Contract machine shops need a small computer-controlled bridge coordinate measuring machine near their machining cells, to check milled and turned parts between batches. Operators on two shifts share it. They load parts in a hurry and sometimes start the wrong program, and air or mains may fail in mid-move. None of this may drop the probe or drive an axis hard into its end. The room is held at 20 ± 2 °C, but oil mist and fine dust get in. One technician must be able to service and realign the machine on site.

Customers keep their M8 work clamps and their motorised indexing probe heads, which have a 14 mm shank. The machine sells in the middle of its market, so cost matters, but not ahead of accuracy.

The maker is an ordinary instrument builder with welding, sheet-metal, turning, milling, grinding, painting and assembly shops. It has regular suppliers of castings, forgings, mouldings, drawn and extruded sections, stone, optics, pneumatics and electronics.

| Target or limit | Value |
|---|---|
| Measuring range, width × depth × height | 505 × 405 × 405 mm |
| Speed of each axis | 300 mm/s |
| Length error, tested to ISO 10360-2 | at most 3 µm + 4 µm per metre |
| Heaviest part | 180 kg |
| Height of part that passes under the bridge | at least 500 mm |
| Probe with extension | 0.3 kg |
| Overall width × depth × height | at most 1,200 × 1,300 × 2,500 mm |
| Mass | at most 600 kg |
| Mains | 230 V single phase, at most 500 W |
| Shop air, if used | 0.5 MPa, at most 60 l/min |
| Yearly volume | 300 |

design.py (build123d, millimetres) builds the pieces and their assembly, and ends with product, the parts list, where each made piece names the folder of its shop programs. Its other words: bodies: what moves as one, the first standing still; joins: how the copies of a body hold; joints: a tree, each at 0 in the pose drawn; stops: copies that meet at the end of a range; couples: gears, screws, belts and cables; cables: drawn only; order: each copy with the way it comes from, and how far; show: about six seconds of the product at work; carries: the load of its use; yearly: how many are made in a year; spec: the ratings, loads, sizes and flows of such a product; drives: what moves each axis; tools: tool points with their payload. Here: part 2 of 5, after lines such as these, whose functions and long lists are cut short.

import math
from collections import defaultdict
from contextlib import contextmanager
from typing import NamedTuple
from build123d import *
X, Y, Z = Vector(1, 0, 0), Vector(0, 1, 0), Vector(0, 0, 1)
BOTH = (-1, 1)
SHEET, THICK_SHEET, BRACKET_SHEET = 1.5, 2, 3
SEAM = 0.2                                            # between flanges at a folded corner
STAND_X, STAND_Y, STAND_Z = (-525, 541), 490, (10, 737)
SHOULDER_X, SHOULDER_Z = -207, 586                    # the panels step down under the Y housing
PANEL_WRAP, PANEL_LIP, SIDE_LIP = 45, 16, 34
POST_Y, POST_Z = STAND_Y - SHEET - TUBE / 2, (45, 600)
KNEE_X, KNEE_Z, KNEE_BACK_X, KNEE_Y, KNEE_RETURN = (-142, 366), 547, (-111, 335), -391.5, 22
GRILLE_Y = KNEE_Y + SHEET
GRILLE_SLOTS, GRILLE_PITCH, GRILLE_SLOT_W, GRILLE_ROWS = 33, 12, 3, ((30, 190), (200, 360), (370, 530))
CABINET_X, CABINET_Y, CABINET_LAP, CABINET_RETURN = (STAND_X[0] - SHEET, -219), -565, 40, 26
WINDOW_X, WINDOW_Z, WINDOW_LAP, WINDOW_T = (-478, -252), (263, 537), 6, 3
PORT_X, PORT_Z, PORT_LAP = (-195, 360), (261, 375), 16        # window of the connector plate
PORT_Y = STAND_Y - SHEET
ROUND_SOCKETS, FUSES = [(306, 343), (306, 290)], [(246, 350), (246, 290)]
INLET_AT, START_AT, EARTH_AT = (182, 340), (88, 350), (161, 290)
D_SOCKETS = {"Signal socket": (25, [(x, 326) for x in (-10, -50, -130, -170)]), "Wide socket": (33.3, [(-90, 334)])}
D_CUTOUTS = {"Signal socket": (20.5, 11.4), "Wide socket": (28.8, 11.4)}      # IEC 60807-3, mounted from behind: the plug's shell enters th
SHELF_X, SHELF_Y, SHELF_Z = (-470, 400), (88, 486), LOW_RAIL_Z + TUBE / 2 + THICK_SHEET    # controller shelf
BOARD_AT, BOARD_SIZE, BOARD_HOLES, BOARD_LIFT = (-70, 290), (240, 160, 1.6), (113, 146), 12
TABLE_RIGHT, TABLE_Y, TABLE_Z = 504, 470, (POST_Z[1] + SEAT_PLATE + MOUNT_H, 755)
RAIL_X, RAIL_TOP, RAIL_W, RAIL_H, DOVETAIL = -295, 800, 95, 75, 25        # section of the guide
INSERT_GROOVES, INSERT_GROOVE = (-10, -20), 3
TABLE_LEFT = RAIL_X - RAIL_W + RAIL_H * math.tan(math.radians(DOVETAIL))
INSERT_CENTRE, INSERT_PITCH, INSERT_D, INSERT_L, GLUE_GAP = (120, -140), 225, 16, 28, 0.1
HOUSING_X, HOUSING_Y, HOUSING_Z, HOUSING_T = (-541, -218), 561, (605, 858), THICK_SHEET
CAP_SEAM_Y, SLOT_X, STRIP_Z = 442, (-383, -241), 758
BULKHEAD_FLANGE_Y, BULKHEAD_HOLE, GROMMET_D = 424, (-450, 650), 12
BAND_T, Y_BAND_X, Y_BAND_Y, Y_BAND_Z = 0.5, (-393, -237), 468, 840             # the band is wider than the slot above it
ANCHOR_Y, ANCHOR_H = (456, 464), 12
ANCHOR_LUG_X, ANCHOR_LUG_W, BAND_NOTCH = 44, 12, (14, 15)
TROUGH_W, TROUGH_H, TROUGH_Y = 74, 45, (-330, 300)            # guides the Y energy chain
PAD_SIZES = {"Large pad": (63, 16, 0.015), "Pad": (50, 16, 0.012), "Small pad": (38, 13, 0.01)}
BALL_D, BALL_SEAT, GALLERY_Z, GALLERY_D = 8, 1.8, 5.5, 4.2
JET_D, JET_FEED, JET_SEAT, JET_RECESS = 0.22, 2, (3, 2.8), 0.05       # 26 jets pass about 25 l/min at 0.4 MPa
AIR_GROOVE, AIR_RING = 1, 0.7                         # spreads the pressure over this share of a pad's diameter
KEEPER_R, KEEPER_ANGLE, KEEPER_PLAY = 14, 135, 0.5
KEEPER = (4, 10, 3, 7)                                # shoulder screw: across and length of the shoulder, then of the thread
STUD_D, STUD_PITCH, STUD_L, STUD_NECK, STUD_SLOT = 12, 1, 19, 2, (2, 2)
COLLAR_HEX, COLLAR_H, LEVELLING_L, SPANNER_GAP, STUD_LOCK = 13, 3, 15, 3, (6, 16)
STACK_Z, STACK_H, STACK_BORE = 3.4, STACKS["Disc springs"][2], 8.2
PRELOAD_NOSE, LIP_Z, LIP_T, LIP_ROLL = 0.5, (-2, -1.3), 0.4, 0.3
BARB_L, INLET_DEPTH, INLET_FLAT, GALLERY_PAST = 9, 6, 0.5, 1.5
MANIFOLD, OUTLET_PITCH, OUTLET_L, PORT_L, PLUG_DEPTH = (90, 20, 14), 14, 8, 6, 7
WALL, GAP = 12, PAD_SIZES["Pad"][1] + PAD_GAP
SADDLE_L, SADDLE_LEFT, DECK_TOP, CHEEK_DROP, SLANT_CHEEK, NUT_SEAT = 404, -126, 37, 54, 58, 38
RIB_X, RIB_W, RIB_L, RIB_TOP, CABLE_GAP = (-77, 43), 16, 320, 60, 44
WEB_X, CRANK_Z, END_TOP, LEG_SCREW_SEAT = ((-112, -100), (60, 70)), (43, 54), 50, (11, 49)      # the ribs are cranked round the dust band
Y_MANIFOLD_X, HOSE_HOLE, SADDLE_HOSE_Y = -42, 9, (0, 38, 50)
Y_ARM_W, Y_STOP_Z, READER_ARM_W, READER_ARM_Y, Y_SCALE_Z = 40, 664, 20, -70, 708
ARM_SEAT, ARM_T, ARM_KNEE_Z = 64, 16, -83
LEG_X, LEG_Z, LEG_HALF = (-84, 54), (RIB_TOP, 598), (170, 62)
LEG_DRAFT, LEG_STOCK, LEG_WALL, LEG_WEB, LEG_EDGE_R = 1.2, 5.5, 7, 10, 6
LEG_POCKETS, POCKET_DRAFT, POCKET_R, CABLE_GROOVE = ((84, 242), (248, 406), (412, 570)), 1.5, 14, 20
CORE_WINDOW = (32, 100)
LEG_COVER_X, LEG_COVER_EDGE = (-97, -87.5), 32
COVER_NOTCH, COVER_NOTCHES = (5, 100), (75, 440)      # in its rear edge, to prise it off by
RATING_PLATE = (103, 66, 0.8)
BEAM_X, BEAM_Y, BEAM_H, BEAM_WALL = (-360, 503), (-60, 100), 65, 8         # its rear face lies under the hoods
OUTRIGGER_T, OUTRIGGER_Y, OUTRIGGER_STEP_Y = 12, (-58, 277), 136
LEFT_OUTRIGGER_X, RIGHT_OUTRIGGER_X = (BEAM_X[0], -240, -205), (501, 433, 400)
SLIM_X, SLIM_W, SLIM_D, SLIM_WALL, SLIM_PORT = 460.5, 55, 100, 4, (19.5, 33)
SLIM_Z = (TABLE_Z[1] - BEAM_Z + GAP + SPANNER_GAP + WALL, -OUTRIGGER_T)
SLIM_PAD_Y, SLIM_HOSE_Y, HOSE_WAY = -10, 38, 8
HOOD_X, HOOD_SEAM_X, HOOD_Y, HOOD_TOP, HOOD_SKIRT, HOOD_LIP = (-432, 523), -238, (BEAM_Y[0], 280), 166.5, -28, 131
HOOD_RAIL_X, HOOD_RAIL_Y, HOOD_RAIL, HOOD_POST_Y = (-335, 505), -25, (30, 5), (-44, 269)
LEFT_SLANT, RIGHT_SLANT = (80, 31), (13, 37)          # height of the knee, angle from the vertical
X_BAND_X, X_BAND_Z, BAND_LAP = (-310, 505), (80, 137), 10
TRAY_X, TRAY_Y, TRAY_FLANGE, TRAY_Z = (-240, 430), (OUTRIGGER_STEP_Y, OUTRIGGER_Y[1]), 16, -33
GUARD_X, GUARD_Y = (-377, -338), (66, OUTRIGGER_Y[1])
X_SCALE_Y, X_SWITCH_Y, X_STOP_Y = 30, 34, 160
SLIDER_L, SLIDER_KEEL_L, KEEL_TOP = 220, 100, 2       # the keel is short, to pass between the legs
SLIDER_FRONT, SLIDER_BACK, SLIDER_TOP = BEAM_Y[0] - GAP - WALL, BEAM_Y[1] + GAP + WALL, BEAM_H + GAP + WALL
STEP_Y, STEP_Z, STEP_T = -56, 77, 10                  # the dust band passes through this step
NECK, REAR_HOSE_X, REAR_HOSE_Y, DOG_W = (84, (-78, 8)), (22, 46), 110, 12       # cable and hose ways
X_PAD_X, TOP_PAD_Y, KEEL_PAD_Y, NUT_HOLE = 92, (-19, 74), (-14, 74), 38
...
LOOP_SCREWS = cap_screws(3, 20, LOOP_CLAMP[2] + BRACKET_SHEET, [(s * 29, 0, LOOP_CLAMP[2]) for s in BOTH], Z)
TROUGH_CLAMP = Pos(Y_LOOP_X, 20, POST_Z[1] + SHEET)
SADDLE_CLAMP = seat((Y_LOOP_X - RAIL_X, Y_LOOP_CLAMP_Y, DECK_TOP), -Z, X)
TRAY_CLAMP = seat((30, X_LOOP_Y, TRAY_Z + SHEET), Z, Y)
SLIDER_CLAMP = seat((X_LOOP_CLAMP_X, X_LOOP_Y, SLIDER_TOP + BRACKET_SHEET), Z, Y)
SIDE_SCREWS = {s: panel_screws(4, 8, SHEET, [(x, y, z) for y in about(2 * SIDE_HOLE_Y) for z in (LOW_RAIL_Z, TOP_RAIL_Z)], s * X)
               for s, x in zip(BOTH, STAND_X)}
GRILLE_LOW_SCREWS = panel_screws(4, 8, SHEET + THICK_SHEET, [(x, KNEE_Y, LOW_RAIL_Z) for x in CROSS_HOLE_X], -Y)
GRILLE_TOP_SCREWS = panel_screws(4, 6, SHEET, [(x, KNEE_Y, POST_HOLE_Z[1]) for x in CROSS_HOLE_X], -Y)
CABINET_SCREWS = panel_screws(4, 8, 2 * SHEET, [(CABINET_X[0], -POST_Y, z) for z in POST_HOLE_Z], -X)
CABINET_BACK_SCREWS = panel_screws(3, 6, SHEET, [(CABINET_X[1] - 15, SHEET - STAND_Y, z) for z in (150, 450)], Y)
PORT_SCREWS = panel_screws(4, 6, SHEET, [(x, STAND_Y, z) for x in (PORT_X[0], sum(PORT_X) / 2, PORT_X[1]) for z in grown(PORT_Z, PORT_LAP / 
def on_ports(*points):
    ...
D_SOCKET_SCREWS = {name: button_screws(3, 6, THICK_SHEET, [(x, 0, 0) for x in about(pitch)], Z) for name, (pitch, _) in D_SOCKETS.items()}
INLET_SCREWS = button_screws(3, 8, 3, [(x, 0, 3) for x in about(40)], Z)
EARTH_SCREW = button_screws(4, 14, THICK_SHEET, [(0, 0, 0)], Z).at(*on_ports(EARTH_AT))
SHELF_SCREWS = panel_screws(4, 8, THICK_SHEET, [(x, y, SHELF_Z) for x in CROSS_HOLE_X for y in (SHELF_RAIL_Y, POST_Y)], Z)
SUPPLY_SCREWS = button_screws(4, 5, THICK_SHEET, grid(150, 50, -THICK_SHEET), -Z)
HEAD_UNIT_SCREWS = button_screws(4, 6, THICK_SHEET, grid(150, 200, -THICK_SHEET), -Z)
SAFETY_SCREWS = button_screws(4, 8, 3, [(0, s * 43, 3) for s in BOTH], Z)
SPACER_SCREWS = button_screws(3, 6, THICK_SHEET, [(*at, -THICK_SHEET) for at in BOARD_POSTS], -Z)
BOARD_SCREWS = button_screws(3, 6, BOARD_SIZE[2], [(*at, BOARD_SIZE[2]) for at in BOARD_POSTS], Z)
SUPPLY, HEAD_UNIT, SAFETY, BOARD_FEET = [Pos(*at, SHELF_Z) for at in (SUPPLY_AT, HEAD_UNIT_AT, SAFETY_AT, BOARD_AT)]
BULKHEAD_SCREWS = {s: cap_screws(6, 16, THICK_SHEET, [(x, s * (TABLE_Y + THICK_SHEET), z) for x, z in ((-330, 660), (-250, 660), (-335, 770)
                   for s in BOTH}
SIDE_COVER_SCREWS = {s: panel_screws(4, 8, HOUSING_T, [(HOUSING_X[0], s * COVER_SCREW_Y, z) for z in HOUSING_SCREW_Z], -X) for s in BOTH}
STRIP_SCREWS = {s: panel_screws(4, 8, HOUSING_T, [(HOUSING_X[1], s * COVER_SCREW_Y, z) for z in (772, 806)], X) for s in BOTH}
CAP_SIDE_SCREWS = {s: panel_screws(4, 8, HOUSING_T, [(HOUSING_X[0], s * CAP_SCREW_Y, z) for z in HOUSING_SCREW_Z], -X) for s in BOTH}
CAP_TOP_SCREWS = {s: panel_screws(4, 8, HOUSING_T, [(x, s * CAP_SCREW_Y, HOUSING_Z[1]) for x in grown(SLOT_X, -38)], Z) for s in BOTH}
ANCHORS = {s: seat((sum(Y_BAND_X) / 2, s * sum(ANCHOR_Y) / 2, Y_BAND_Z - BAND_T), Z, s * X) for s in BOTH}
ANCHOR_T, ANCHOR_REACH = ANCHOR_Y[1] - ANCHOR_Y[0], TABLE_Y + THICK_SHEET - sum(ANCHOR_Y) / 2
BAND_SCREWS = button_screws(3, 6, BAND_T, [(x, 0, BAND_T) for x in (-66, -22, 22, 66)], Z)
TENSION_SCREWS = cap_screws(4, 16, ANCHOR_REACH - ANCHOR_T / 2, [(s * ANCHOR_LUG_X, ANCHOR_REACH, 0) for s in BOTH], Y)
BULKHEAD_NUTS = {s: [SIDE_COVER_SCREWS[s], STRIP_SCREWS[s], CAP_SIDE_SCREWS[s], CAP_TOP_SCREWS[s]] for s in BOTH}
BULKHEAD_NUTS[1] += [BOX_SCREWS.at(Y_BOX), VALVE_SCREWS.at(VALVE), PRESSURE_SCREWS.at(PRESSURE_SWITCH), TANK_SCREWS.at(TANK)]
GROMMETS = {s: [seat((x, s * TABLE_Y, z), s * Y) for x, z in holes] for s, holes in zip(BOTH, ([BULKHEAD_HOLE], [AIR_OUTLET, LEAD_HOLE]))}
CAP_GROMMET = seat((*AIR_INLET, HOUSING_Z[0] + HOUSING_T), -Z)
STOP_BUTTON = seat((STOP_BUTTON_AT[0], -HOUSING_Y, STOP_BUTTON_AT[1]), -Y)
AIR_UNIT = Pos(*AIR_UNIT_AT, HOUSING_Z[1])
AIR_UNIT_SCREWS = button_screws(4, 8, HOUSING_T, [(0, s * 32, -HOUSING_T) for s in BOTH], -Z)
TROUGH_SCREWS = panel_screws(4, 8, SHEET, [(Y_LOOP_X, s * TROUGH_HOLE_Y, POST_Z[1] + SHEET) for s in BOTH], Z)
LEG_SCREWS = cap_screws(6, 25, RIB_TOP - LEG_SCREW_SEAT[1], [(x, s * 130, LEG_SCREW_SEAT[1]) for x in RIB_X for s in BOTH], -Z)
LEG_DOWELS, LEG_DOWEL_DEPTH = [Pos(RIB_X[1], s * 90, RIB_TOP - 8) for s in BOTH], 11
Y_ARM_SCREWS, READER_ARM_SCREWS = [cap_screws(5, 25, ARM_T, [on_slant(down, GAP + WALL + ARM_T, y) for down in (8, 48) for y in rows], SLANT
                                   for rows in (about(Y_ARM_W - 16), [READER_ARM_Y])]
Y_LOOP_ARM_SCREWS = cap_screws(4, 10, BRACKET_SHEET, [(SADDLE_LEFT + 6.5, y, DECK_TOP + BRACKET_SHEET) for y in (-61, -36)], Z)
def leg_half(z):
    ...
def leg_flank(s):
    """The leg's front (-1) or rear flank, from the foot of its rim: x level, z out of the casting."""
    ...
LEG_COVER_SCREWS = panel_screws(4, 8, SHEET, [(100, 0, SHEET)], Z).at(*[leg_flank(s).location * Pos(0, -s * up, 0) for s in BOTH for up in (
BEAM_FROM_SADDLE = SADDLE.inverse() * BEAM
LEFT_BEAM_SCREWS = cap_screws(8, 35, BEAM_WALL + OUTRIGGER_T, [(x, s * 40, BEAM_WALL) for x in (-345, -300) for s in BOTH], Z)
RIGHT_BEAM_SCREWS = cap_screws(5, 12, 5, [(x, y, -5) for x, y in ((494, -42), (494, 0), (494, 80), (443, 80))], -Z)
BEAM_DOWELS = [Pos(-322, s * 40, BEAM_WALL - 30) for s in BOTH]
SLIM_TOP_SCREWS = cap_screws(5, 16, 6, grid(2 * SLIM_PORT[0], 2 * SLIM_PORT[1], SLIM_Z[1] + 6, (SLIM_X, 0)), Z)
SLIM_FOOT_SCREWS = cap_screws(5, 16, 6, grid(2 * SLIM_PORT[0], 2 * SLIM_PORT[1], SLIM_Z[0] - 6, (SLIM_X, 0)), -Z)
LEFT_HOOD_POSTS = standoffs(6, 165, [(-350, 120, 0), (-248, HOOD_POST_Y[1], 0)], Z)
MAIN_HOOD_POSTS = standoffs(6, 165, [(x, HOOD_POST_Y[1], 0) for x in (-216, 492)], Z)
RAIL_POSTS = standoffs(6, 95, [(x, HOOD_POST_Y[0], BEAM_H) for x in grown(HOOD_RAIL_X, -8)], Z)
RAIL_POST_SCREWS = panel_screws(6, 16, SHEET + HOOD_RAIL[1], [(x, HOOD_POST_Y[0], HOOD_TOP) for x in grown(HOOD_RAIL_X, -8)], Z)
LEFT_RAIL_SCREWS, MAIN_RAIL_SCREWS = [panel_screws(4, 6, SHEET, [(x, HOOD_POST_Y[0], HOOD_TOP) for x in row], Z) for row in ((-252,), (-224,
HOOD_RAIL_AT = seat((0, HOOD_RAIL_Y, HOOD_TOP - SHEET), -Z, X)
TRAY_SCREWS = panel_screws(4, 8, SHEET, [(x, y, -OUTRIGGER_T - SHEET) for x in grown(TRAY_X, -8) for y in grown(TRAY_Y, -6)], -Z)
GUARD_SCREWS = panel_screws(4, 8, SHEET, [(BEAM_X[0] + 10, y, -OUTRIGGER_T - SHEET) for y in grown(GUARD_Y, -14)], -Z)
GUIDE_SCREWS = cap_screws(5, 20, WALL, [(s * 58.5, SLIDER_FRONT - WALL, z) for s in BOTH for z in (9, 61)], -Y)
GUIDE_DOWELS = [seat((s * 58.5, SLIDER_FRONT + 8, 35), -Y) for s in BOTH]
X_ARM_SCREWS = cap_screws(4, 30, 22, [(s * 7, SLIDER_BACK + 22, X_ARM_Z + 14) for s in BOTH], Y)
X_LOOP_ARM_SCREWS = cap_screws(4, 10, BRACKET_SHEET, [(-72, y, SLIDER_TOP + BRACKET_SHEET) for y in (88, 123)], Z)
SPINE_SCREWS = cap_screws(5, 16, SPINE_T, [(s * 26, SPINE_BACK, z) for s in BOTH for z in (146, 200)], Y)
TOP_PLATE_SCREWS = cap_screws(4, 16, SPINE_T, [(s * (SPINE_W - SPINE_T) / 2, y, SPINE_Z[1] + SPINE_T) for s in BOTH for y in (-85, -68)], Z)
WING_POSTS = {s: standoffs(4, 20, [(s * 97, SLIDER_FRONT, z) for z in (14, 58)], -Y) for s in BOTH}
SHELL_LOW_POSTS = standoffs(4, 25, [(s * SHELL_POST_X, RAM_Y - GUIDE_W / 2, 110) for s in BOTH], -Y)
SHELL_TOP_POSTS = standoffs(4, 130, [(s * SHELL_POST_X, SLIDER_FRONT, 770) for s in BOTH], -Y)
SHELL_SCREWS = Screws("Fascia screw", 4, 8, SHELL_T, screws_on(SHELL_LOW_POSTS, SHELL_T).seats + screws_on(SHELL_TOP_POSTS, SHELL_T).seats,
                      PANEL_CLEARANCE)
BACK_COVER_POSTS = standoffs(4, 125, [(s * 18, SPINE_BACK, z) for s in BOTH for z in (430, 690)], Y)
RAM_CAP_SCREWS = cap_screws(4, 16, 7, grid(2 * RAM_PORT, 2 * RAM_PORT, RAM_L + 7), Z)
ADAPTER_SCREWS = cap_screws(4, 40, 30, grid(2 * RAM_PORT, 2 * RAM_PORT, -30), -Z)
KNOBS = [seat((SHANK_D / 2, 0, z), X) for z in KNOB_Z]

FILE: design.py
def make_right_panel():
    right, top = STAND_X[1], STAND_Z[1]
    with BuildPart() as panel:
        folded("y", [(right, STAND_Z[0]), (right, top), (right - SIDE_LIP, top)], SHEET, about(2 * (STAND_Y - PANEL_WRAP) - 1),
               PANEL_WRAP - PANEL_LIP, 0)
        SIDE_SCREWS[1].clear()
    return panel.part


def make_left_panel():
    with BuildPart() as panel:
        prism("x", rectangle(about(2 * (STAND_Y - SHEET) - 1), (STAND_Z[0], SHOULDER_Z), 2), (STAND_X[0], STAND_X[0] + SHEET))
        SIDE_SCREWS[-1].clear()
        CABINET_SCREWS.clear()
    return panel.part


def make_grille():
    """Back of the knee recess, and the controller's air inlet."""
    with BuildPart() as grille:
        back, top = GRILLE_Y + THICK_SHEET, KNEE_Z + 1
        folded("x", [(back, STAND_Z[0]), (back, top), (5 - STAND_Y, top)], THICK_SHEET, KNEE_BACK_X)
        with BuildSketch(Plane.XZ.offset(-back)):
            for low, high in GRILLE_ROWS:
                with Locations((sum(KNEE_BACK_X) / 2, (low + high) / 2)), GridLocations(GRILLE_PITCH, 0, GRILLE_SLOTS, 1):
                    SlotOverall(high - low, GRILLE_SLOT_W, rotation=90)
        extrude(amount=THICK_SHEET, mode=Mode.SUBTRACT)
        GRILLE_LOW_SCREWS.clear()
        GRILLE_TOP_SCREWS.clinch(THICK_SHEET)
    return grille.part


def make_cabinet():
    left, right = CABINET_X
    with BuildPart() as cabinet:
        folded("z", [(left, CABINET_LAP - STAND_Y), (left, CABINET_Y), (right, CABINET_Y), (right, -STAND_Y), (right - CABINET_RETURN, -STAND_Y)],
               SHEET, grown((STAND_Z[0], SHOULDER_Z), -2 * SHEET), SHEET - SEAM)
        folded("x", [(-STAND_Y - 2, SHOULDER_Z), (CABINET_Y, SHOULDER_Z), (CABINET_Y, STAND_Z[0]), (-STAND_Y - 2, STAND_Z[0])],
               SHEET, grown(CABINET_X, -2 * SHEET), SHEET - SEAM)
        prism("y", rectangle(WINDOW_X, WINDOW_Z, 3), (CABINET_Y, CABINET_Y + SHEET), Mode.SUBTRACT)
        CABINET_SCREWS.clear()
        CABINET_BACK_SCREWS.clinch(SHEET)
    return cabinet.part


def make_window():
    with BuildPart() as window:
        prism("y", rectangle(grown(WINDOW_X, WINDOW_LAP), grown(WINDOW_Z, WINDOW_LAP), 5), (CABINET_Y + SHEET, CABINET_Y + SHEET + WINDOW_T))
    return window.part


def make_connector_plate():
    through = (-THICK_SHEET, 0)
    with BuildPart() as plate:
        prism("y", rectangle(grown(PORT_X, PORT_LAP), grown(PORT_Z, PORT_LAP), 4), (PORT_Y - THICK_SHEET, PORT_Y))
        bores(on_ports(*ROUND_SOCKETS, START_AT), 22.3, through)
        bores(on_ports(*FUSES), 12.3, through)
        for place in on_ports(INLET_AT):              # IEC 60320 C14 with switch
            prism(Plane(place), rectangle(about(27.5), about(47.5), 1), through, Mode.SUBTRACT)
            INLET_SCREWS.at(place).clinch(THICK_SHEET)
        for name, (pitch, points) in D_SOCKETS.items():
            width, height = D_CUTOUTS[name]
            for place in on_ports(*points):
                prism(Plane(place), rectangle(about(width), about(height), 2), through, Mode.SUBTRACT)
            slots(on_ports(*points), CLEARANCE[D_SOCKET_SCREWS[name].d], pitch, through)
        EARTH_SCREW.clear()
        PORT_SCREWS.clinch(THICK_SHEET)
    return plate.part


def make_shelf():
    with BuildPart() as shelf:
        prism("z", rectangle(SHELF_X, SHELF_Y, 5), (SHELF_Z - THICK_SHEET, SHELF_Z))
        for screws in (SHELF_SCREWS, SUPPLY_SCREWS.at(SUPPLY), HEAD_UNIT_SCREWS.at(HEAD_UNIT), SPACER_SCREWS.at(BOARD_FEET)):
            screws.clear()
        SAFETY_SCREWS.at(SAFETY).clinch(THICK_SHEET)
    return shelf.part


def make_control_board():
    """Fuses, motion processor, line receivers, three servo bridges with their braking relays, and the outputs for brake, valve and fan"""
    with BuildPart() as board:
        Box(*BOARD_SIZE, align=(Align.CENTER, Align.CENTER, Align.MIN))
        bores(BOARD_SCREWS.seats, 3.2, (-BOARD_SIZE[2], 0))
    return board.part


def make_table_insert():
    """M8 x 1.25 for the work clamps; its grooves key it in the resin."""
    with BuildPart() as insert:
        rod(INSERT_D, (-INSERT_L, 0))
        for z in INSERT_GROOVES:
            turned(rectangle((INSERT_D / 2 - 1, INSERT_D / 2), about(INSERT_GROOVE, z)), Mode.SUBTRACT)
        bore(8, (-INSERT_L, 0))
    return insert.part


# ==================================================================== Made pieces: Y housing
def bulkhead(s):
    left, right = grown(HOUSING_X, -HOUSING_T)
    face, edge, top, t = s * (TABLE_Y + THICK_SHEET), s * BULKHEAD_FLANGE_Y, HOUSING_Z[1] - HOUSING_T, THICK_SHEET
    bottom, strip = HOUSING_Z[0] + 5, STRIP_Z + 2
    with BuildPart() as plate:
        prism("y", [(left + 2 * t, bottom), (right - 3 * t, bottom), (right - 3 * t, strip), (right - 2 * t, strip),
                    (right - 2 * t, top - 2 * t), (left + 2 * t, top - 2 * t)], (s * TABLE_Y, face))
        folded("z", [(left + 20, face), (left, face), (left, edge)], t, (bottom, top - 2 * t))
        folded("z", [(right - 20, face), (right, face), (right, edge)], t, (strip, top - 2 * t))
        folded("x", [(face, top - 20), (face, top), (edge, top)], t, (left + 2 * t, right - 2 * t))
        BULKHEAD_SCREWS[s].clear()
        for screws in BULKHEAD_NUTS[s]:
            screws.clinch(t)
        TENSION_SCREWS.at(ANCHORS[s]).clear()
        bores(GROMMETS[s], GROMMET_D + 0.5, (0, t))
        if s > 0:
            bores([Y_DRIVE * Pos(Y_SPAN, 0, 0) * JACK_SCREW], 9, (0, 50))          # for the key that tightens the Y belt
    return plate.part


def make_front_bulkhead():
    return bulkhead(-1)


def make_rear_bulkhead():
    return bulkhead(1)


def housing_cap(s):
    (left, right), (bottom, top), end, seam = HOUSING_X, HOUSING_Z, s * HOUSING_Y, s * CAP_SEAM_Y
    with BuildPart() as cap:
        folded("z", [(left, seam), (left, end), (right, end), (right, seam)], HOUSING_T, grown(HOUSING_Z, -2 * HOUSING_T), HOUSING_T - SEAM)
        folded("x", [(seam, top), (end, top), (end, bottom), (s * (STAND_Y + 2), bottom)], HOUSING_T,
               grown(HOUSING_X, -2 * HOUSING_T), 2 * HOUSING_T - 0.5)
        block((right - HOUSING_T, right), (seam, s * (TABLE_Y + 3)), (bottom, STRIP_Z), Mode.SUBTRACT)      # clears the table
        CAP_SIDE_SCREWS[s].clear()
        CAP_TOP_SCREWS[s].clear()
        if s < 0:
            bores([STOP_BUTTON], 22.3, (-HOUSING_T, 0))
        else:
            bores([CAP_GROMMET], GROMMET_D + 0.5, (0, HOUSING_T))
    return cap.part


def make_front_cap():
    return housing_cap(-1)


def make_rear_cap():
    return housing_cap(1)


def make_side_cover():
    with BuildPart() as cover:
        folded("y", [(HOUSING_X[0], HOUSING_Z[0]), (HOUSING_X[0], HOUSING_Z[1]), (SLOT_X[0], HOUSING_Z[1])], HOUSING_T, about(2 * CAP_SEAM_Y - 1))
        for s in BOTH:
            SIDE_COVER_SCREWS[s].clear()
        AIR_UNIT_SCREWS.at(AIR_UNIT).clear()
    return cover.part


def make_inner_strip():
    with BuildPart() as strip:
        folded("y", [(HOUSING_X[1], STRIP_Z), (HOUSING_X[1], HOUSING_Z[1]), (SLOT_X[1], HOUSING_Z[1])], HOUSING_T, about(2 * CAP_SEAM_Y - 1))
        for s in BOTH:
            STRIP_SCREWS[s].clear()
    return strip.part


def make_y_dust_band():
    """Stretched from end to end under the slot, through the saddle; with an anchor off it draws out, and bares the top pads' studs."""
    span, (width, depth) = (Y_BAND_Z - BAND_T, Y_BAND_Z), BAND_NOTCH
    with BuildPart() as band:
        block(Y_BAND_X, about(2 * Y_BAND_Y), span)
        for x, y, _ in grid(2 * ANCHOR_LUG_X, 2 * Y_BAND_Y, centre=(sum(Y_BAND_X) / 2, 0)):
            prism("z", rectangle(about(width, x), about(2 * depth, y), 2), span, Mode.SUBTRACT)
        BAND_SCREWS.at(*ANCHORS.values()).clear()
    return band.part


def make_band_anchor():
    """Holds an end of the Y dust band; two screws, on thread locker and never run home, draw it toward the bulkhead until the band is taut.

    They pull on two lugs in the band's own plane, so that the anchor stays level.
    """
    with BuildPart() as anchor:
        block(about(Y_BAND_X[1] - Y_BAND_X[0]), about(ANCHOR_T), (-ANCHOR_H / 2, 0))
        for s in BOTH:
            block(about(ANCHOR_LUG_W, s * ANCHOR_LUG_X), about(ANCHOR_T), (0, ANCHOR_H / 2))
        BAND_SCREWS.tap(ANCHOR_H / 2)
        TENSION_SCREWS.tap(ANCHOR_T)
    return anchor.part


def make_trough():
    (left, right), floor = about(TROUGH_W, Y_LOOP_X), POST_Z[1]
    with BuildPart() as trough:
        folded("y", [(left, floor + TROUGH_H), (left, floor), (right, floor), (right, floor + TROUGH_H)], SHEET, TROUGH_Y)
        TROUGH_SCREWS.clear()
        LOOP_SCREWS.at(TROUGH_CLAMP).clear()
    return trough.part


# ==================================================================== Made pieces: air bearings
def air_pad(d, height, depth):
    """Air goes from the M5 inlet along the gallery, through the jet and out into the ring groove; the pad tilts on its ball seat."""
    flat, ring = d / 2 - INLET_FLAT, round(AIR_RING * d)
    with BuildPart() as pad:
        turned([(0, 0), (d / 2, 0), (d / 2, height - 1), (d / 2 - 1, height), (0, height)])
        block((flat, d), about(d), (0, height), Mode.SUBTRACT)
        with Locations((0, 0, height - BALL_SEAT + BALL_D / 2)):
            Sphere(BALL_D / 2, mode=Mode.SUBTRACT)
        bore(GALLERY_D, (-GALLERY_PAST, flat), (0, 0, GALLERY_Z), X)
        bore(5, (flat - INLET_DEPTH, flat), (0, 0, GALLERY_Z), X)
        bore(JET_FEED, (0, GALLERY_Z))
        bore(JET_SEAT[0], (0, JET_SEAT[1]))
        turned(rectangle(about(AIR_GROOVE, ring / 2), (0, depth)), Mode.SUBTRACT)
        block(about(AIR_GROOVE), about(ring), (0, depth), Mode.SUBTRACT)
        block(about(ring), about(AIR_GROOVE), (0, depth), Mode.SUBTRACT)
        bores([KEEPER_AT], KEEPER[2], (height - KEEPER[3] - 2, height))
    return pad.part


def make_large_pad():
    return air_pad(*PAD_SIZES["Large pad"])


def make_pad():
    return air_pad(*PAD_SIZES["Pad"])


def make_small_pad():
    return air_pad(*PAD_SIZES["Small pad"])


def stud_body(start):
    """M12 x 1, with a slot for the screwdriver that sets the air gap."""
    r = STUD_D / 2
    turned([(0, start), (r - 0.6, start), (r, start + 0.6), (r, STUD_L), (0, STUD_L)])
    block(about(STUD_D), about(STUD_SLOT[0]), (STUD_L - STUD_SLOT[1], STUD_L), Mode.SUBTRACT)


def make_ball_stud():
    with BuildPart() as stud:
        stud_body(STUD_NECK)
        rod(BALL_D, (0, STUD_NECK))
        Sphere(BALL_D / 2, arc_size2=0, align=(Align.CENTER, Align.CENTER, Align.MAX))
    return stud.part


def make_levelling_stud():
    """Under the slim leg: a thin spanner turns its collar from the side, and levels the beam on the finished machine."""
    top, r = COLLAR_H / 2, STUD_D / 2
    with BuildPart() as stud:
        Sphere(BALL_D / 2, arc_size2=0, align=(Align.CENTER, Align.CENTER, Align.MAX))
        hexagon(COLLAR_HEX, (-top, top))
        turned([(0, top), (r - 0.8, top), (r - 0.8, top + STUD_NECK), (r, top + STUD_NECK), (r, LEVELLING_L - 0.6), (r - 0.6, LEVELLING_L), (0, LEVELLING_L)])
    return stud.part


def preload_screw(roll):
    """Holds a ball on a stack of disc springs, which press its pad against the guide; the lip is rolled in over the ball, and keeps both."""
    r = STACK_BORE / 2
    with BuildPart() as screw:
        stud_body(PRELOAD_NOSE)
        bore(STACK_BORE, (0, STACK_Z + STACK_H))
        turned([(r, PRELOAD_NOSE), (r, LIP_Z[1]), (r - roll, LIP_Z[0]), (r + LIP_T - roll, LIP_Z[0]), (r + LIP_T, LIP_Z[1]), (r + LIP_T, PRELOAD_NOSE)])
    return screw.part


def make_preload_screw():
    return preload_screw(LIP_ROLL)


# ==================================================================== Made pieces: bridge
def saddle_section():
    wall, corner, (under, over) = GAP + WALL, on_slant(-4, GAP), CRANK_Z
    knee = on_slant((SADDLE_LEFT - on_slant(0, wall).X) / math.sin(math.radians(DOVETAIL)), wall)
    toe, heel = on_slant(SLANT_CHEEK, wall), on_slant(SLANT_CHEEK, GAP)
    cranks = []
    for s, web, x in zip(BOTH, WEB_X, RIB_X):
        (inside, outside), (near, far) = web[::s], about(RIB_W, x)[::s]
        cranks.append([(outside, over, 2), (far, over, 1), (far, RIB_TOP, 0.5), (near, RIB_TOP, 0.5), (near, under, 1), (inside, under, 1.5),
                       (inside, DECK_TOP, 1.5)])
    return [(SADDLE_LEFT, DECK_TOP, 1), (knee.X, knee.Z, 5), (toe.X, toe.Z, 1), (heel.X, heel.Z, 1), (corner.X, corner.Z, 5), (corner.X, GAP, 2),
            (GAP, GAP, 2), (GAP, -CHEEK_DROP, 1), (wall, -CHEEK_DROP, 1), (wall, GAP, 2), (WEB_X[1][1], GAP, 2), *cranks[1], *cranks[0][::-1],
            (WEB_X[0][0], DECK_TOP, 2)]


def make_saddle():
    """Wraps the granite guide on six pads, which stand far enough apart to hold the drive's peak force; the dust band runs through it."""
    with BuildPart() as saddle:
        prism("y", saddle_section(), about(SADDLE_L))
        for s in BOTH:                                # its ends pass under the bulkheads
            block((SADDLE_LEFT, WEB_X[1][1]), (s * RIB_L / 2, s * SADDLE_L / 2), (END_TOP, RIB_TOP), Mode.SUBTRACT)
        block((WEB_X[0][0], RIB_X[0] + RIB_W / 2), about(CABLE_GAP), (CRANK_Z[0] - 0.5, RIB_TOP), Mode.SUBTRACT)
        stud_holes(Y_BEARINGS)
        r = COUNTERBORE[KEEPER[0]] / 2                # in the cheeks, the keeper screws' seats end in the drill's point
        with Locations(*[bearing.keeper * Pos(0, 0, KEEPER[1] - KEEPER_PLAY) for bearing in Y_BEARINGS if bearing.way != Z]):
            Cone(0, r, r / tan(DRILL_POINT / 2), align=(Align.CENTER, Align.CENTER, Align.MAX), mode=Mode.SUBTRACT)
        bores([bearing.place() for bearing in Y_BEARINGS if bearing.way == Z], NUT_SEAT, (GAP + WALL, DECK_TOP))
        bores([seat((SADDLE_LEFT, y, GAP - MANIFOLD[2] / 2), X) for y in SADDLE_HOSE_Y], HOSE_HOLE, (0, WALL + 4))
        LEG_SCREWS.clear()
        bores(LEG_SCREWS.seats, LEG_SCREW_SEAT[0], (0, LEG_SCREW_SEAT[1] - GAP))
        bores(LEG_DOWELS, DOWEL_D, (-3, 8))
        Y_ARM_SCREWS.tap(WALL)
        READER_ARM_SCREWS.tap(WALL)
        Y_LOOP_ARM_SCREWS.tap()
        MANIFOLD_SCREWS.at(Y_MANIFOLD).tap()
    return saddle.part


def hanging_arm(x, bottom, y):
    """Lies on the saddle's slanted cheek, and reaches round its toe and down beside the granite."""
    seat_out, (left, right) = GAP + WALL, x
    head, toe, shoulder = on_slant(0, seat_out), on_slant(ARM_SEAT, seat_out), on_slant(0, seat_out + ARM_T)
    knee_x = shoulder.X + (shoulder.Z - ARM_KNEE_Z) * tan(DOVETAIL)
    prism("y", [(head.X, head.Z), (toe.X, toe.Z, 5.1), (right, toe.Z, 3), (right, bottom), (left, bottom), (left, ARM_KNEE_Z, 5.1),
                (knee_x, ARM_KNEE_Z, 3), (shoulder.X, shoulder.Z, 3)], y)


def make_y_arm():
    """Takes the belt's pull, passes over the limit switches and meets the buffers."""
    with BuildPart() as arm:
        hanging_arm((Y_CLAMP.position.X + LEAF_SEAT, TABLE_LEFT - RAIL_X - DOG), Y_STOP_Z - RAIL_TOP - BUFFER / 2 - 2, about(Y_ARM_W))
        Y_ARM_SCREWS.clear()
        LEAF_SCREWS.at(Y_CLAMP).tap()
    return arm.part


def make_reader_arm():
    """Carries the Y reader and nothing else, so that no force of the drive bends it."""
    face = Y_READER.position.X - READER_TOP
    with BuildPart() as arm:
        hanging_arm((face - Y_READER_SCREWS.grip, face), Y_READER.position.Z - READER[1] / 2 - 2, about(READER_ARM_W, READER_ARM_Y))
        READER_ARM_SCREWS.clear()
        Y_READER_SCREWS.clear()
    return arm.part


def make_y_loop_arm():
    clamp = SADDLE_CLAMP.position
    with BuildPart() as arm:
        prism("z", rectangle((clamp.X - 35, WEB_X[0][0] - 2.5), (clamp.Y - LOOP_CLAMP[1] / 2, -30), 3), (DECK_TOP, DECK_TOP + BRACKET_SHEET))
        Y_LOOP_ARM_SCREWS.clear()
        LOOP_SCREWS.at(SADDLE_CLAMP).clear()
    return arm.part


def leg_outline(z, inset, r=0):
    corners = [(s * (leg_half(height) - inset), height) for s, height in ((-1, z[0]), (1, z[0]), (1, z[1]), (-1, z[1]))]
    return Plane.YZ.offset(LEG_X[0]).location * outline([(*corner, r) if r else corner for corner in corners])


def leg_envelope():
    with BuildPart() as envelope:
        extrude(leg_outline(grown(LEG_Z, LEG_STOCK), 0), LEG_X[1] - LEG_X[0], dir=X, taper=LEG_DRAFT)
        fillet(envelope.edges().group_by(Axis.X)[-1].sort_by(SortBy.LENGTH)[-2:], LEG_EDGE_R)
    return envelope.part


def leg_hollows():
    depth = LEG_X[1] - LEG_X[0] - LEG_WALL - LEG_WEB
    with BuildPart() as hollows:
        for z in LEG_POCKETS:
            extrude(Pos(LEG_WALL, 0, 0) * leg_outline(z, LEG_WALL + 2, POCKET_R), depth, dir=X, taper=POCKET_DRAFT)
        for x in (LEG_X[0] + LEG_WALL, LEG_X[1] - LEG_WEB):
            fillet(hollows.edges().filter_by_position(Axis.X, *about(0.1, x)), 5)
        prism("z", rectangle((LEG_X[0] - 10, LEG_X[0] + CABLE_GROOVE + LEG_WALL), about(CABLE_GAP + 2 * LEG_WALL), 8), LEG_Z, Mode.SUBTRACT)
    return hollows.part

def leg_casting():
    """As it leaves the sand: a ribbed box, closed all round against twist, with a cable groove up its left side and stock on foot and top."""
    with BuildPart() as casting:
        add(leg_envelope())
        add(leg_hollows(), mode=Mode.SUBTRACT)
        mouth, floor = CABLE_GAP / 2, CABLE_GAP / 2 - CABLE_GROOVE * tan(3)
        prism("z", [(LEG_X[0], -mouth), (LEG_X[0] + CABLE_GROOVE, -floor, 4), (LEG_X[0] + CABLE_GROOVE, floor, 4), (LEG_X[0], mouth)],
              grown(LEG_Z, LEG_STOCK), Mode.SUBTRACT)
        for z in LEG_POCKETS:                         # the core stands in these, and its sand leaves by them
            prism("x", rectangle(about(CORE_WINDOW[0]), about(CORE_WINDOW[1], sum(z) / 2), 12), (LEG_X[0], LEG_X[0] + 2 * CABLE_GROOVE), Mode.SUBTRACT)
    return casting.part


def make_driven_leg():
    with BuildPart() as leg:
        add(leg_casting())
        block(grown(LEG_X, 1), about(3 * LEG_HALF[0]), LEG_Z, Mode.INTERSECT)
        LEG_SCREWS.tap()
        LEFT_BEAM_SCREWS.at(BEAM_FROM_SADDLE).tap()
        hole_and_slot(LEG_DOWELS, (8, 8 + LEG_DOWEL_DEPTH))
        bores([BEAM_FROM_SADDLE * place for place in BEAM_DOWELS], DOWEL_D, (-3, 10))
        LEG_COVER_SCREWS.tap(16)
    return leg.part


def make_leg_cover():
    """Hides the leg's cable groove and laps over both flanks."""
    low, high = LEG_Z[0] + 1, LEG_Z[1] - 1
    lean = Vector(LEG_COVER_X[1] - LEG_COVER_X[0], 0, high - low).normalized()
    side = Plane(origin=(LEG_COVER_X[0], 0, low), x_dir=Y, z_dir=Y.cross(lean))
    with BuildPart() as cover:
        corners = []
        for s in BOTH:
            flank = leg_flank(s).offset(SHEET)
            ends = [Axis((x, 0, z), Y).intersect(flank) for x, z in zip(LEG_COVER_X, (low, high))]
            edge = Plane(origin=ends[0], x_dir=side.z_dir, z_dir=ends[1] - ends[0])
            onto_side, onto_flank = edge.y_dir * math.copysign(1, -s * edge.y_dir.Y), edge.z_dir.cross(flank.z_dir) * -s
            legs = [tuple(edge.to_local_coords(ends[0] + way * 3 * SHEET))[:2] for way in (onto_side, onto_flank)]
            folded(edge, [legs[0], (0, 0), legs[1]], SHEET, (0, (ends[1] - ends[0]).length))
            roots = [flank.to_local_coords(end + onto_flank * 3 * SHEET) for end in ends]
            width = LEG_COVER_EDGE - LEG_X[0]
            prism(flank, [(roots[0].X, roots[0].Y), (width, roots[0].Y), (width, roots[1].Y), (roots[1].X, roots[1].Y)], (-SHEET, 0))
            corners += [tuple(side.to_local_coords(end + onto_side * 3 * SHEET))[:2] for end in ends][::s]
        prism(side, corners, (0, SHEET))
        for up in COVER_NOTCHES:
            prism(leg_flank(1), rectangle(about(2 * COVER_NOTCH[0], width), about(COVER_NOTCH[1], -up), 2), (0, SHEET), Mode.SUBTRACT)
        LEG_COVER_SCREWS.clear()
    return cover.part


def make_rating_plate():
    with BuildPart() as plate:
        prism("z", rectangle(about(RATING_PLATE[0]), about(RATING_PLATE[1]), 3), (0, RATING_PLATE[2]))
    return plate.part


def outrigger(outer, inner, step):
    """Lies between leg and beam, and reaches back to carry the X drive, a buffer, the tray and the hoods."""
    front, rear = OUTRIGGER_Y
    prism("z", [(outer, front, 3), (inner, front, 3), (inner, OUTRIGGER_STEP_Y, 7), (step, OUTRIGGER_STEP_Y, 3), (step, rear, 3), (outer, rear, 3)],
          (-OUTRIGGER_T, 0))
    for screws in (*wall_screws(X_DRIVE, X_SPAN), LEFT_HOOD_POSTS, MAIN_HOOD_POSTS, TRAY_SCREWS, GUARD_SCREWS, BOX_SCREWS.at(X_BOX),
                   LOW_STOP_SCREWS.at(*X_STOPS)):
        screws.tap(OUTRIGGER_T)


def make_left_outrigger():
    with BuildPart() as plate:
        outrigger(*LEFT_OUTRIGGER_X)
        LEFT_BEAM_SCREWS.clear()
        hole_and_slot(BEAM_DOWELS, (0, 30))
    return plate.part


def make_right_outrigger():
    with BuildPart() as plate:
        outrigger(*RIGHT_OUTRIGGER_X)
        RIGHT_BEAM_SCREWS.clear(OUTRIGGER_T)
        SLIM_TOP_SCREWS.clear(OUTRIGGER_T)
        bore(HOSE_WAY, (-OUTRIGGER_T, 0), (SLIM_X, SLIM_HOSE_Y, 0))
    return plate.part


def slim_leg_section():
    """Outline and hollow; the side walls thicken into four screw ports."""
    x, y, port = SLIM_W / 2 - SLIM_WALL, SLIM_D / 2 - SLIM_WALL, SLIM_PORT[1]
    quarter = [(x, port - 9, 2), (SLIM_PORT[0] - 5, port - 5, 3), (SLIM_PORT[0] - 5, port + 5, 3), (x, port + 9, 2), (x, y, 2)]
    half = quarter + [(-u, v, r) for u, v, r in quarter[::-1]]
    return rectangle(about(SLIM_W), about(SLIM_D), 4), half + [(-u, -v, r) for u, v, r in half]


def make_slim_leg():
    outside, hollow = slim_leg_section()
    with BuildPart() as leg:
        prism("z", outside, SLIM_Z)
        prism("z", hollow, SLIM_Z, Mode.SUBTRACT)
        for screws in (SLIM_TOP_SCREWS, SLIM_FOOT_SCREWS):
            screws.at(Pos(-SLIM_X, 0, 0)).tap()
    return leg.part


def make_slim_foot():
    with BuildPart() as foot:
        prism("z", rectangle(about(SLIM_W, SLIM_X), about(SLIM_D), 4), (SLIM_Z[0] - WALL, SLIM_Z[0]))
        stud_holes([SLIM_BEARING])
        bores([STUD_LOCK_AT], STUD_LOCK[0], (-2, SLIM_W / 2))
        SLIM_FOOT_SCREWS.clear(WALL)
        bore(HOSE_WAY, (-WALL, 0), (SLIM_X, SLIM_HOSE_Y, SLIM_Z[0]))
    return foot.part


def beam_section():
    (front, back), web = grown(BEAM_Y, -BEAM_WALL), about(BEAM_WALL, sum(BEAM_Y) / 2)
    hollows = [rectangle(y, (BEAM_WALL, BEAM_H - BEAM_WALL), 3) for y in ((front, web[0]), (web[1], back))]
    return rectangle(BEAM_Y, (0, BEAM_H), 1), *hollows


def make_beam():
    """Its four ground faces are the X guide."""
    outside, *hollows = beam_section()
    with BuildPart() as beam:
        prism("x", outside, BEAM_X)
        for hollow in hollows:
            prism("x", hollow, BEAM_X, Mode.SUBTRACT)
        LEFT_BEAM_SCREWS.clear(BEAM_H)
        hole_and_slot(BEAM_DOWELS, (0, 31))
        for screws in (RIGHT_BEAM_SCREWS, RAIL_POSTS, SWITCH_SCREWS.at(*X_SWITCHES)):
            screws.tap(BEAM_WALL)
        bore(HOSE_WAY, (0, BEAM_WALL + 1), (SLIM_X, SLIM_HOSE_Y, 0))
    return beam.part


def hood(end, slant, front, toe, posts, rail_screws):
    """Front, top and back in one piece, with the end folded down between them."""
    s, (knee, angle), (near, far) = math.copysign(1, end), slant, HOOD_Y
    seam, eave = HOOD_SEAM_X + s * 0.5, HOOD_TOP - 2 * SHEET

    def cut(z):
        return end - s * (knee - z) * tan(angle), z

    with BuildPart() as cover:
        folded("x", [(near, eave - 5), (near, HOOD_TOP), (far, HOOD_TOP), (far, eave - 5)], SHEET, (seam, end - s * 2 * SHEET))
        prism("y", [(seam, eave), (end, eave), (end, knee), cut(HOOD_SKIRT), (seam, HOOD_SKIRT)], (far - SHEET, far))
        prism("y", [(seam, eave), (end, eave), (end, knee), cut(front[0][1]), *front, (seam, HOOD_LIP)], (near, near + SHEET))
        folded("y", [(end - s * 10, HOOD_TOP), (end, HOOD_TOP), (end, knee), cut(toe)], SHEET, grown(HOOD_Y, -2 * SHEET), SHEET - SEAM, 0)
        for screws in (screws_on(posts), rail_screws, RAIL_POST_SCREWS):
            screws.clear()
    return cover.part


def make_left_hood():
    beam, band = BEAM_X[0] - 1, X_BAND_X[0]
    front = [(beam, -OUTRIGGER_T), (beam, BEAM_H + 1), (band, BEAM_H + 1), (band, HOOD_LIP)]
    return hood(HOOD_X[0], LEFT_SLANT, front, 2 - OUTRIGGER_T, LEFT_HOOD_POSTS, LEFT_RAIL_SCREWS)


def make_main_hood():
    return hood(HOOD_X[1], RIGHT_SLANT, [(X_BAND_X[1], -5), (X_BAND_X[1], HOOD_LIP)], HOOD_SKIRT, MAIN_HOOD_POSTS, MAIN_RAIL_SCREWS)


def make_hood_rail():
    """An angle on two posts: it carries the front edge of both hoods, and with it the X dust band, clear of the slider"""
    (leg, t), here = HOOD_RAIL, HOOD_RAIL_AT.inverse()
    with BuildPart() as rail:
        prism("x", [(0, 0), (leg, 0), (leg, t), (t, t), (t, leg), (0, leg)], HOOD_RAIL_X)
        RAIL_POST_SCREWS.at(here).clear()
        LEFT_RAIL_SCREWS.at(here).tap(t)
        MAIN_RAIL_SCREWS.at(here).tap(t)
    return rail.part


def make_x_dust_band():
    with BuildPart() as band:
        block(grown(X_BAND_X, BAND_LAP), (HOOD_Y[0] + SHEET, HOOD_Y[0] + SHEET + BAND_T), X_BAND_Z)
    return band.part


def make_drive_guard():
    """Closes the left hood from below, under the X motor's belt."""
    with BuildPart() as guard:
        prism("z", rectangle(GUARD_X, GUARD_Y, 3), (-OUTRIGGER_T - SHEET, -OUTRIGGER_T))
        GUARD_SCREWS.clear()
    return guard.part


def make_tray():
    """Guides the X energy chain."""
    (a, d), (b, c), top = TRAY_Y, grown(TRAY_Y, -TRAY_FLANGE), -OUTRIGGER_T
    with BuildPart() as tray:
        folded("x", [(a, top), (b, top), (b, TRAY_Z + SHEET), (c, TRAY_Z + SHEET), (c, top), (d, top)], SHEET, TRAY_X)
        TRAY_SCREWS.clear()
        LOOP_SCREWS.at(TRAY_CLAMP).clear()
    return tray.part


# ==================================================================== Made pieces: carriage
def slider_section():
    """Outline and hollow; a rib on the keel carries the reader, and one under the roof trips the limit switches."""
    front, back, roof, riser = SLIDER_FRONT + WALL, SLIDER_BACK - WALL, BEAM_H + GAP, STEP_Y + STEP_T
    (a, b), (c, d) = about(READER[1] + 2, X_SCALE_Y), about(DOG_W, X_SWITCH_Y)
    outside = [(SLIDER_FRONT, -GAP - WALL, 3), (SLIDER_BACK, -GAP - WALL, 3), (SLIDER_BACK, SLIDER_TOP, 3), (STEP_Y, SLIDER_TOP, 2), (STEP_Y, STEP_Z, 1),
               (SLIDER_FRONT, STEP_Z, 3)]
    hollow = [(front, -GAP, 3), (a, -GAP, 1), (a, -READER_TOP, 1), (b, -READER_TOP, 1), (b, -GAP, 1), (back, -GAP, 3), (back, roof, 3),
              (d, roof, 1), (d, BEAM_H + DOG, 1), (c, BEAM_H + DOG, 1), (c, roof, 1),
              (riser, roof, 2), (riser, STEP_Z - STEP_T, 3), (front, STEP_Z - STEP_T, 2)]
    return outside, hollow


def make_slider():
    """Surrounds the beam on nine pads."""
    outside, hollow = slider_section()
    with BuildPart() as slider:
        prism("x", outside, about(SLIDER_L))
        prism("x", hollow, about(SLIDER_L), Mode.SUBTRACT)
        for s in BOTH:
            block((s * SLIDER_KEEL_L / 2, s * SLIDER_L / 2), (SLIDER_FRONT, SLIDER_BACK), (-GAP - WALL, KEEL_TOP), Mode.SUBTRACT)
        prism("z", rectangle(about(NECK[0]), NECK[1], 6), (BEAM_H - 3, SLIDER_TOP), Mode.SUBTRACT)
        bores([Pos(s * x, REAR_HOSE_Y, SLIDER_TOP) for s in BOTH for x in REAR_HOSE_X], HOSE_HOLE, (-WALL, 0))
        stud_holes(X_BEARINGS)
        bores(REAR_Z_PADS[:1], NUT_HOLE, (20, 38))
        bores(GUIDE_DOWELS, DOWEL_D, (-5, 8))
        X_READER_SCREWS.clear()
        X_LOOP_ARM_SCREWS.tap()
        MANIFOLD_SCREWS.at(X_MANIFOLD).tap()
        for screws in (GUIDE_SCREWS, X_ARM_SCREWS, *WING_POSTS.values()):
            screws.tap(WALL)
    return slider.part


def make_x_arm():
    """Takes the belt's pull and meets the buffers."""
    with BuildPart() as arm:
        block(about(X_ARM_W), (SLIDER_BACK, X_STOP_Y + BUFFER / 2 + 1), (X_ARM_Z, DRIVE_STAND - LEAF_SEAT))
        X_ARM_SCREWS.clear(30)
        LEAF_SCREWS.at(X_CLAMP).tap()
    return arm.part


def make_x_loop_arm():
    left, right, rear = -96, X_LOOP_CLAMP_X + LOOP_CLAMP[1] / 2, X_LOOP_Y + 35
    with BuildPart() as arm:
        prism("z", [(left, 80, 3), (-56, 80, 3), (-56, 150, 20), (right, 180, 10), (right, rear, 3), (left, rear, 3)],
              (SLIDER_TOP, SLIDER_TOP + BRACKET_SHEET))
        X_LOOP_ARM_SCREWS.clear()
        LOOP_SCREWS.at(SLIDER_CLAMP).clear()
    return arm.part


def guide_section():
    half, front, back = GUIDE_W / 2, RAM_Y - GUIDE_W / 2, SLIDER_FRONT
    side = [(half, front, 5), (half, back - WALL, 1), (EAR_X, back - WALL, 1), (EAR_X, back, 1)]
    inside = GUIDE_W - 2 * GUIDE_WALL
    return side + [(-x, y, r) for x, y, r in side[::-1]], rectangle(about(inside), about(inside, RAM_Y), 2)


def make_ram_guide():
    """Holds the ram between a lower and an upper set of five pads."""
    outside, hollow = guide_section()
    with BuildPart() as guide:
        prism("z", outside, GUIDE_Z)
        prism("z", hollow, GUIDE_Z, Mode.SUBTRACT)
        stud_holes(Z_BEARINGS)
        for y in HOSE_WINDOW_Y:
            prism("x", rectangle(about(HOSE_WINDOW[1], y), about(HOSE_WINDOW[0], Z_MANIFOLD_Z), 6), (GUIDE_W / 2 - GUIDE_WALL - 1, GUIDE_W / 2),
                  Mode.SUBTRACT)
        bore(HOSE_WAY, (0, GUIDE_WALL + 1), (READER_WAY[0], SLIDER_FRONT, READER_WAY[1]), -Y)
        GUIDE_SCREWS.clear()
        Z_READER_SCREWS.clear()
        hole_and_slot(GUIDE_DOWELS, (8, 21))
        for screws in (SPINE_SCREWS, SHELL_LOW_POSTS, MANIFOLD_SCREWS.at(Z_MANIFOLD)):
            screws.tap(GUIDE_WALL)
    return guide.part


def spine_section():
    side = [(SPINE_W / 2, SLIDER_FRONT, 1), (SPINE_W / 2, SLIDER_FRONT + SPINE_D, 1), (SPINE_W / 2 - SPINE_T, SLIDER_FRONT + SPINE_D, 1),
            (SPINE_W / 2 - SPINE_T, SPINE_BACK, 1)]
    return side + [(-x, y, r) for x, y, r in side[::-1]]


def make_spine():
    """Rises behind the ram; carries the Z drive, the stops, the balance cylinder's rod and the covers."""
    with BuildPart() as spine:
        prism("z", spine_section(), SPINE_Z)
        bores(REAR_Z_PADS[1:], NUT_HOLE, (20, 38))
        bores([Z_DRIVE], WHEEL_RELIEF, (BRACKET_Z[1], 0))
        SPINE_SCREWS.clear()
        TOP_PLATE_SCREWS.tap()
        for screws in (*wall_screws(Z_DRIVE, Z_SPAN), LOW_STOP_SCREWS.at(*Z_STOPS), BOX_SCREWS.at(Z_BOX), REGULATOR_SCREWS.at(REGULATOR),
                       SWITCH_SCREWS.at(*Z_SWITCHES), SHELL_TOP_POSTS, BACK_COVER_POSTS):
            screws.tap(SPINE_T)
    return spine.part


def make_top_plate():
    """Notched for the Z return block, whose jack screw is turned from above."""
    side = [(14, RAM_Y - 12, 6), (SPINE_W / 2 + 2, SLIDER_FRONT - 5, 6), (SPINE_W / 2 + 2, SLIDER_FRONT + SPINE_D, 2)]
    with BuildPart() as plate:
        prism("z", side + [(-x, y, r) for x, y, r in side[::-1]], (SPINE_Z[1], SPINE_Z[1] + SPINE_T))
        prism("z", rectangle(JACK_NOTCH[0], (JACK_NOTCH[1], 0), 3.1), (SPINE_Z[1], SPINE_Z[1] + SPINE_T), Mode.SUBTRACT)
        TOP_PLATE_SCREWS.clear()
        bore(ROD_D, (0, SPINE_T), (0, RAM_Y, SPINE_Z[1]))
    return plate.part


def make_hanger():
    """Its thin neck lets the balance cylinder's rod follow the ram without pushing it aside."""
    socket, shoulder = HANGER_ENDS
    with BuildPart() as hanger:
        hexagon(HANGER_HEX, (-HANGER_L, socket - HANGER_L))
        rod(HANGER_NECK, (socket - HANGER_L, -shoulder))
        hexagon(HANGER_HEX, (-shoulder, 0))
        rod(ROD_D - 1.6, (0, 2))
        rod(ROD_D, (2, SPINE_T))
        bore(ROD_D, (-HANGER_L, 14 - HANGER_L))
    return hanger.part


def shell_solid(inset, skirt=0):
    """The Z cover's outside, or with an inset its inside; a skirt carries it on past the rim."""
    front, shoulder, rim = SHELL_Y
    slope, past, crown = tan(SHELL_DRAFT), rim + 40, front + 18
    side = [(SHELL_HALF + (past - rim) * slope, past), (SHELL_HALF + (crown - rim) * slope, crown, 40), (SHELL_FLAT + 5, front, 25)]
    section = outline(side + [(-corner[0], *corner[1:]) for corner in side[::-1]])
    ends = []
    for s, z, nose in zip(BOTH, SHELL_Z, SHELL_NOSE_Z):
        knee = z + s * (shoulder - rim) * slope
        ends += [(past, z + s * (past - rim) * slope), (shoulder, knee, 20), (2 * front - shoulder, 2 * nose - knee)][::-s]
    profile = outline(ends)
    if inset:
        section, profile = [offset(sketch, -inset, kind=Kind.INTERSECTION, mode=Mode.PRIVATE) for sketch in (section, profile)]
    with BuildPart() as solid:
        extrude(Pos(0, 0, SHELL_Z[0] - 20) * section, SHELL_Z[1] - SHELL_Z[0] + 40, dir=Z)
        extrude(Plane.YZ.location * profile, 2 * SHELL_HALF, both=True, mode=Mode.INTERSECT)
        block(about(4 * SHELL_HALF), (front - 1, rim + 30), grown(SHELL_Z, 20), Mode.INTERSECT)
        sides = [face for face in solid.faces() if face.bounding_box().size.Z > 100]
        rims = [edge for face in sides for edge in face.edges() if edge.bounding_box().size.Z < 100 and edge.center().Y < rim + 29]
        fillet(rims, SHELL_R - inset)
        block(about(4 * SHELL_HALF), (front - 1, rim + skirt), grown(SHELL_Z, 20), Mode.INTERSECT)
    return solid.part


def make_z_cover():
    with BuildPart() as cover:
        add(shell_solid(0))
        add(shell_solid(SHELL_T, 5), mode=Mode.SUBTRACT)
        prism("z", rectangle(about(RAM_NOTCH), (RAM_Y - RAM_NOTCH / 2, SHELL_Y[2] + 10), 5), (SHELL_Z[0], SHELL_Z[0] + 12), Mode.SUBTRACT)
        SHELL_SCREWS.clear()
    return cover.part


def make_fascia():
    """Trim strip on the Z cover's flat front."""
    with BuildPart() as fascia:
        prism("y", rectangle(about(FASCIA_W), FASCIA_Z, 2), (SHELL_Y[0] - SHEET, SHELL_Y[0]))
        bores(SHELL_SCREWS.seats, FASCIA_HOLE, (0, SHEET))        # the Z cover's black screws lie in these
    return fascia.part


def make_back_cover():
    seam, back, top = SHELL_Y[2] + 0.5, BACK_COVER_Y, SHELL_Z[1]
    with BuildPart() as cover:
        folded("z", [(-SHELL_HALF, seam), (-SHELL_HALF, back), (SHELL_HALF, back), (SHELL_HALF, seam)], SHEET,
               (BACK_COVER_Z, top - 2 * SHEET), 0)
        folded("x", [(back, top - 10), (back, top), (seam, top)], SHEET, about(2 * SHELL_HALF - 4 * SHEET), 2 * SHEET - 0.5, 0)
        slots([seat((0, back, z), Y, X) for z in VENT_Z], VENT[1], VENT[0] - VENT[1], (-SHEET, 0))
        slots([Pos(0, y, top) for y in TOP_VENT_Y], VENT[1], VENT[0] - VENT[1], (-SHEET, 0))
        screws_on(BACK_COVER_POSTS).clear()
    return cover.part


def make_right_wing():
    """Covers the slider's end and its pad studs beside the Z cover."""
    (inner, outer), (front, back), (bottom, top) = WING_X, WING_Y, WING_Z
    width = outer - inner - 2 * SHEET
    eave = top - width * tan(WING_SLOPE) - 3 * SHEET
    roof = Plane(origin=(inner, front, top), x_dir=Y, z_dir=heading(Rot(0, WING_SLOPE, 0), X))
    with BuildPart() as wing:
        prism("y", [(inner, bottom), (inner + width, bottom), (inner + width, eave), (inner, top - 3 * SHEET)], (front, front + SHEET))
        folded("z", [(outer - 10, front), (outer, front), (outer, back)], SHEET, (bottom, eave))
        folded(roof, [(0, -8), (0, 0), (back - front, 0)], SHEET, (2, width))
        screws_on(WING_POSTS[1]).clear()
    return wing.part


def make_left_wing():
    with BuildPart() as wing:
        add(make_right_wing())
        mirror(about=Plane.YZ, mode=Mode.REPLACE)
    return wing.part


# ==================================================================== Made pieces: ram
def ram_section():
    a = RAM_W / 2 - RAM_WALL
    b = a - RAM_CORNER
    hollow = [(x, y, 3) for x, y in ((a, b), (b, a), (-b, a), (-a, b), (-a, -b), (-b, -a), (b, -a), (a, -b))]
    return rectangle(about(RAM_W), about(RAM_W), 0.5), hollow


def make_ram():
    """Its four ground faces are the Z guide."""
    outside, hollow = ram_section()
    with BuildPart() as ram:
        prism("z", outside, (0, RAM_L))
        prism("z", hollow, (0, RAM_L), Mode.SUBTRACT)
        RAM_CAP_SCREWS.tap()
        ADAPTER_SCREWS.tap()
    return ram.part


def make_ram_cap():
    """Carries the balance cylinder; its tongue meets the buffers, the step beside it trips the switches, its arm reaches to the belt."""
    half, tongue, leaf = RAM_W / 2 + 1, CAP_TONGUE_Y - RAM_Y, Z_CLAMP.position.Y - LEAF_SEAT
    (left, right), (near, far), dog = about(CAP_ARM_W, Z_BELT_X), CAP_DOG_X, SLIDER_FRONT - DOG - RAM_Y
    with BuildPart() as cap:
        prism("z", [(-half, -half, 3), (far, -half, 3), (far, dog, 1), (near, dog, 5.1), (near, tongue, 1), (right, tongue, 5.5), (right, leaf),
                    (left, leaf), (left, tongue - 20, 8), (-half, 0, 10)], (RAM_L, RAM_L + CAP_T))
        RAM_CAP_SCREWS.clear(CAP_T)
        bore(CYLINDER_NOSE, (RAM_L, RAM_L + CAP_T))
        bore(PLUG_WAY, (0, CAP_T), (LEAD_X, 0, RAM_L))                # passes the head's plug
        bores([Pos(0, s * PORT_OFFSET, RAM_L) for s in BOTH], LEAD_WAY, (0, CAP_T))
        LEAF_SCREWS.at(Z_CLAMP).tap()
    return cap.part


def make_head_adapter():
    """The head's lead leaves the ram by the slot in its top."""
    with BuildPart() as adapter:
        prism("z", rectangle(about(ADAPTER_W), about(ADAPTER_W), ADAPTER_R), (-ADAPTER_H, 0))
        bore(SHANK_D, (-ADAPTER_H, 0))                # takes the head's 14 mm shank
        slots([Pos(-ADAPTER_W / 2, 0, 0)], LEAD_SLOT[0], ADAPTER_W - 2 * LEAD_X, (-LEAD_SLOT[1], 0))
        ADAPTER_SCREWS.clear(ADAPTER_H)
        bores(KNOBS, 5, (-1, ADAPTER_W / 2))
    return adapter.part


# ==================================================================== Made pieces: drives and stops
def bearing_stand(boss, ears):
    wall, ear = -DRIVE_STAND, EAR_T - DRIVE_STAND
    prism("z", [(-ears, wall), (ears, wall), (ears, ear), (boss, ear, 4.1), (boss, 0), (-boss, 0), (-boss, ear, 4.1), (-ears, ear)], BRACKET_Z)
    rod(2 * boss, BRACKET_Z)
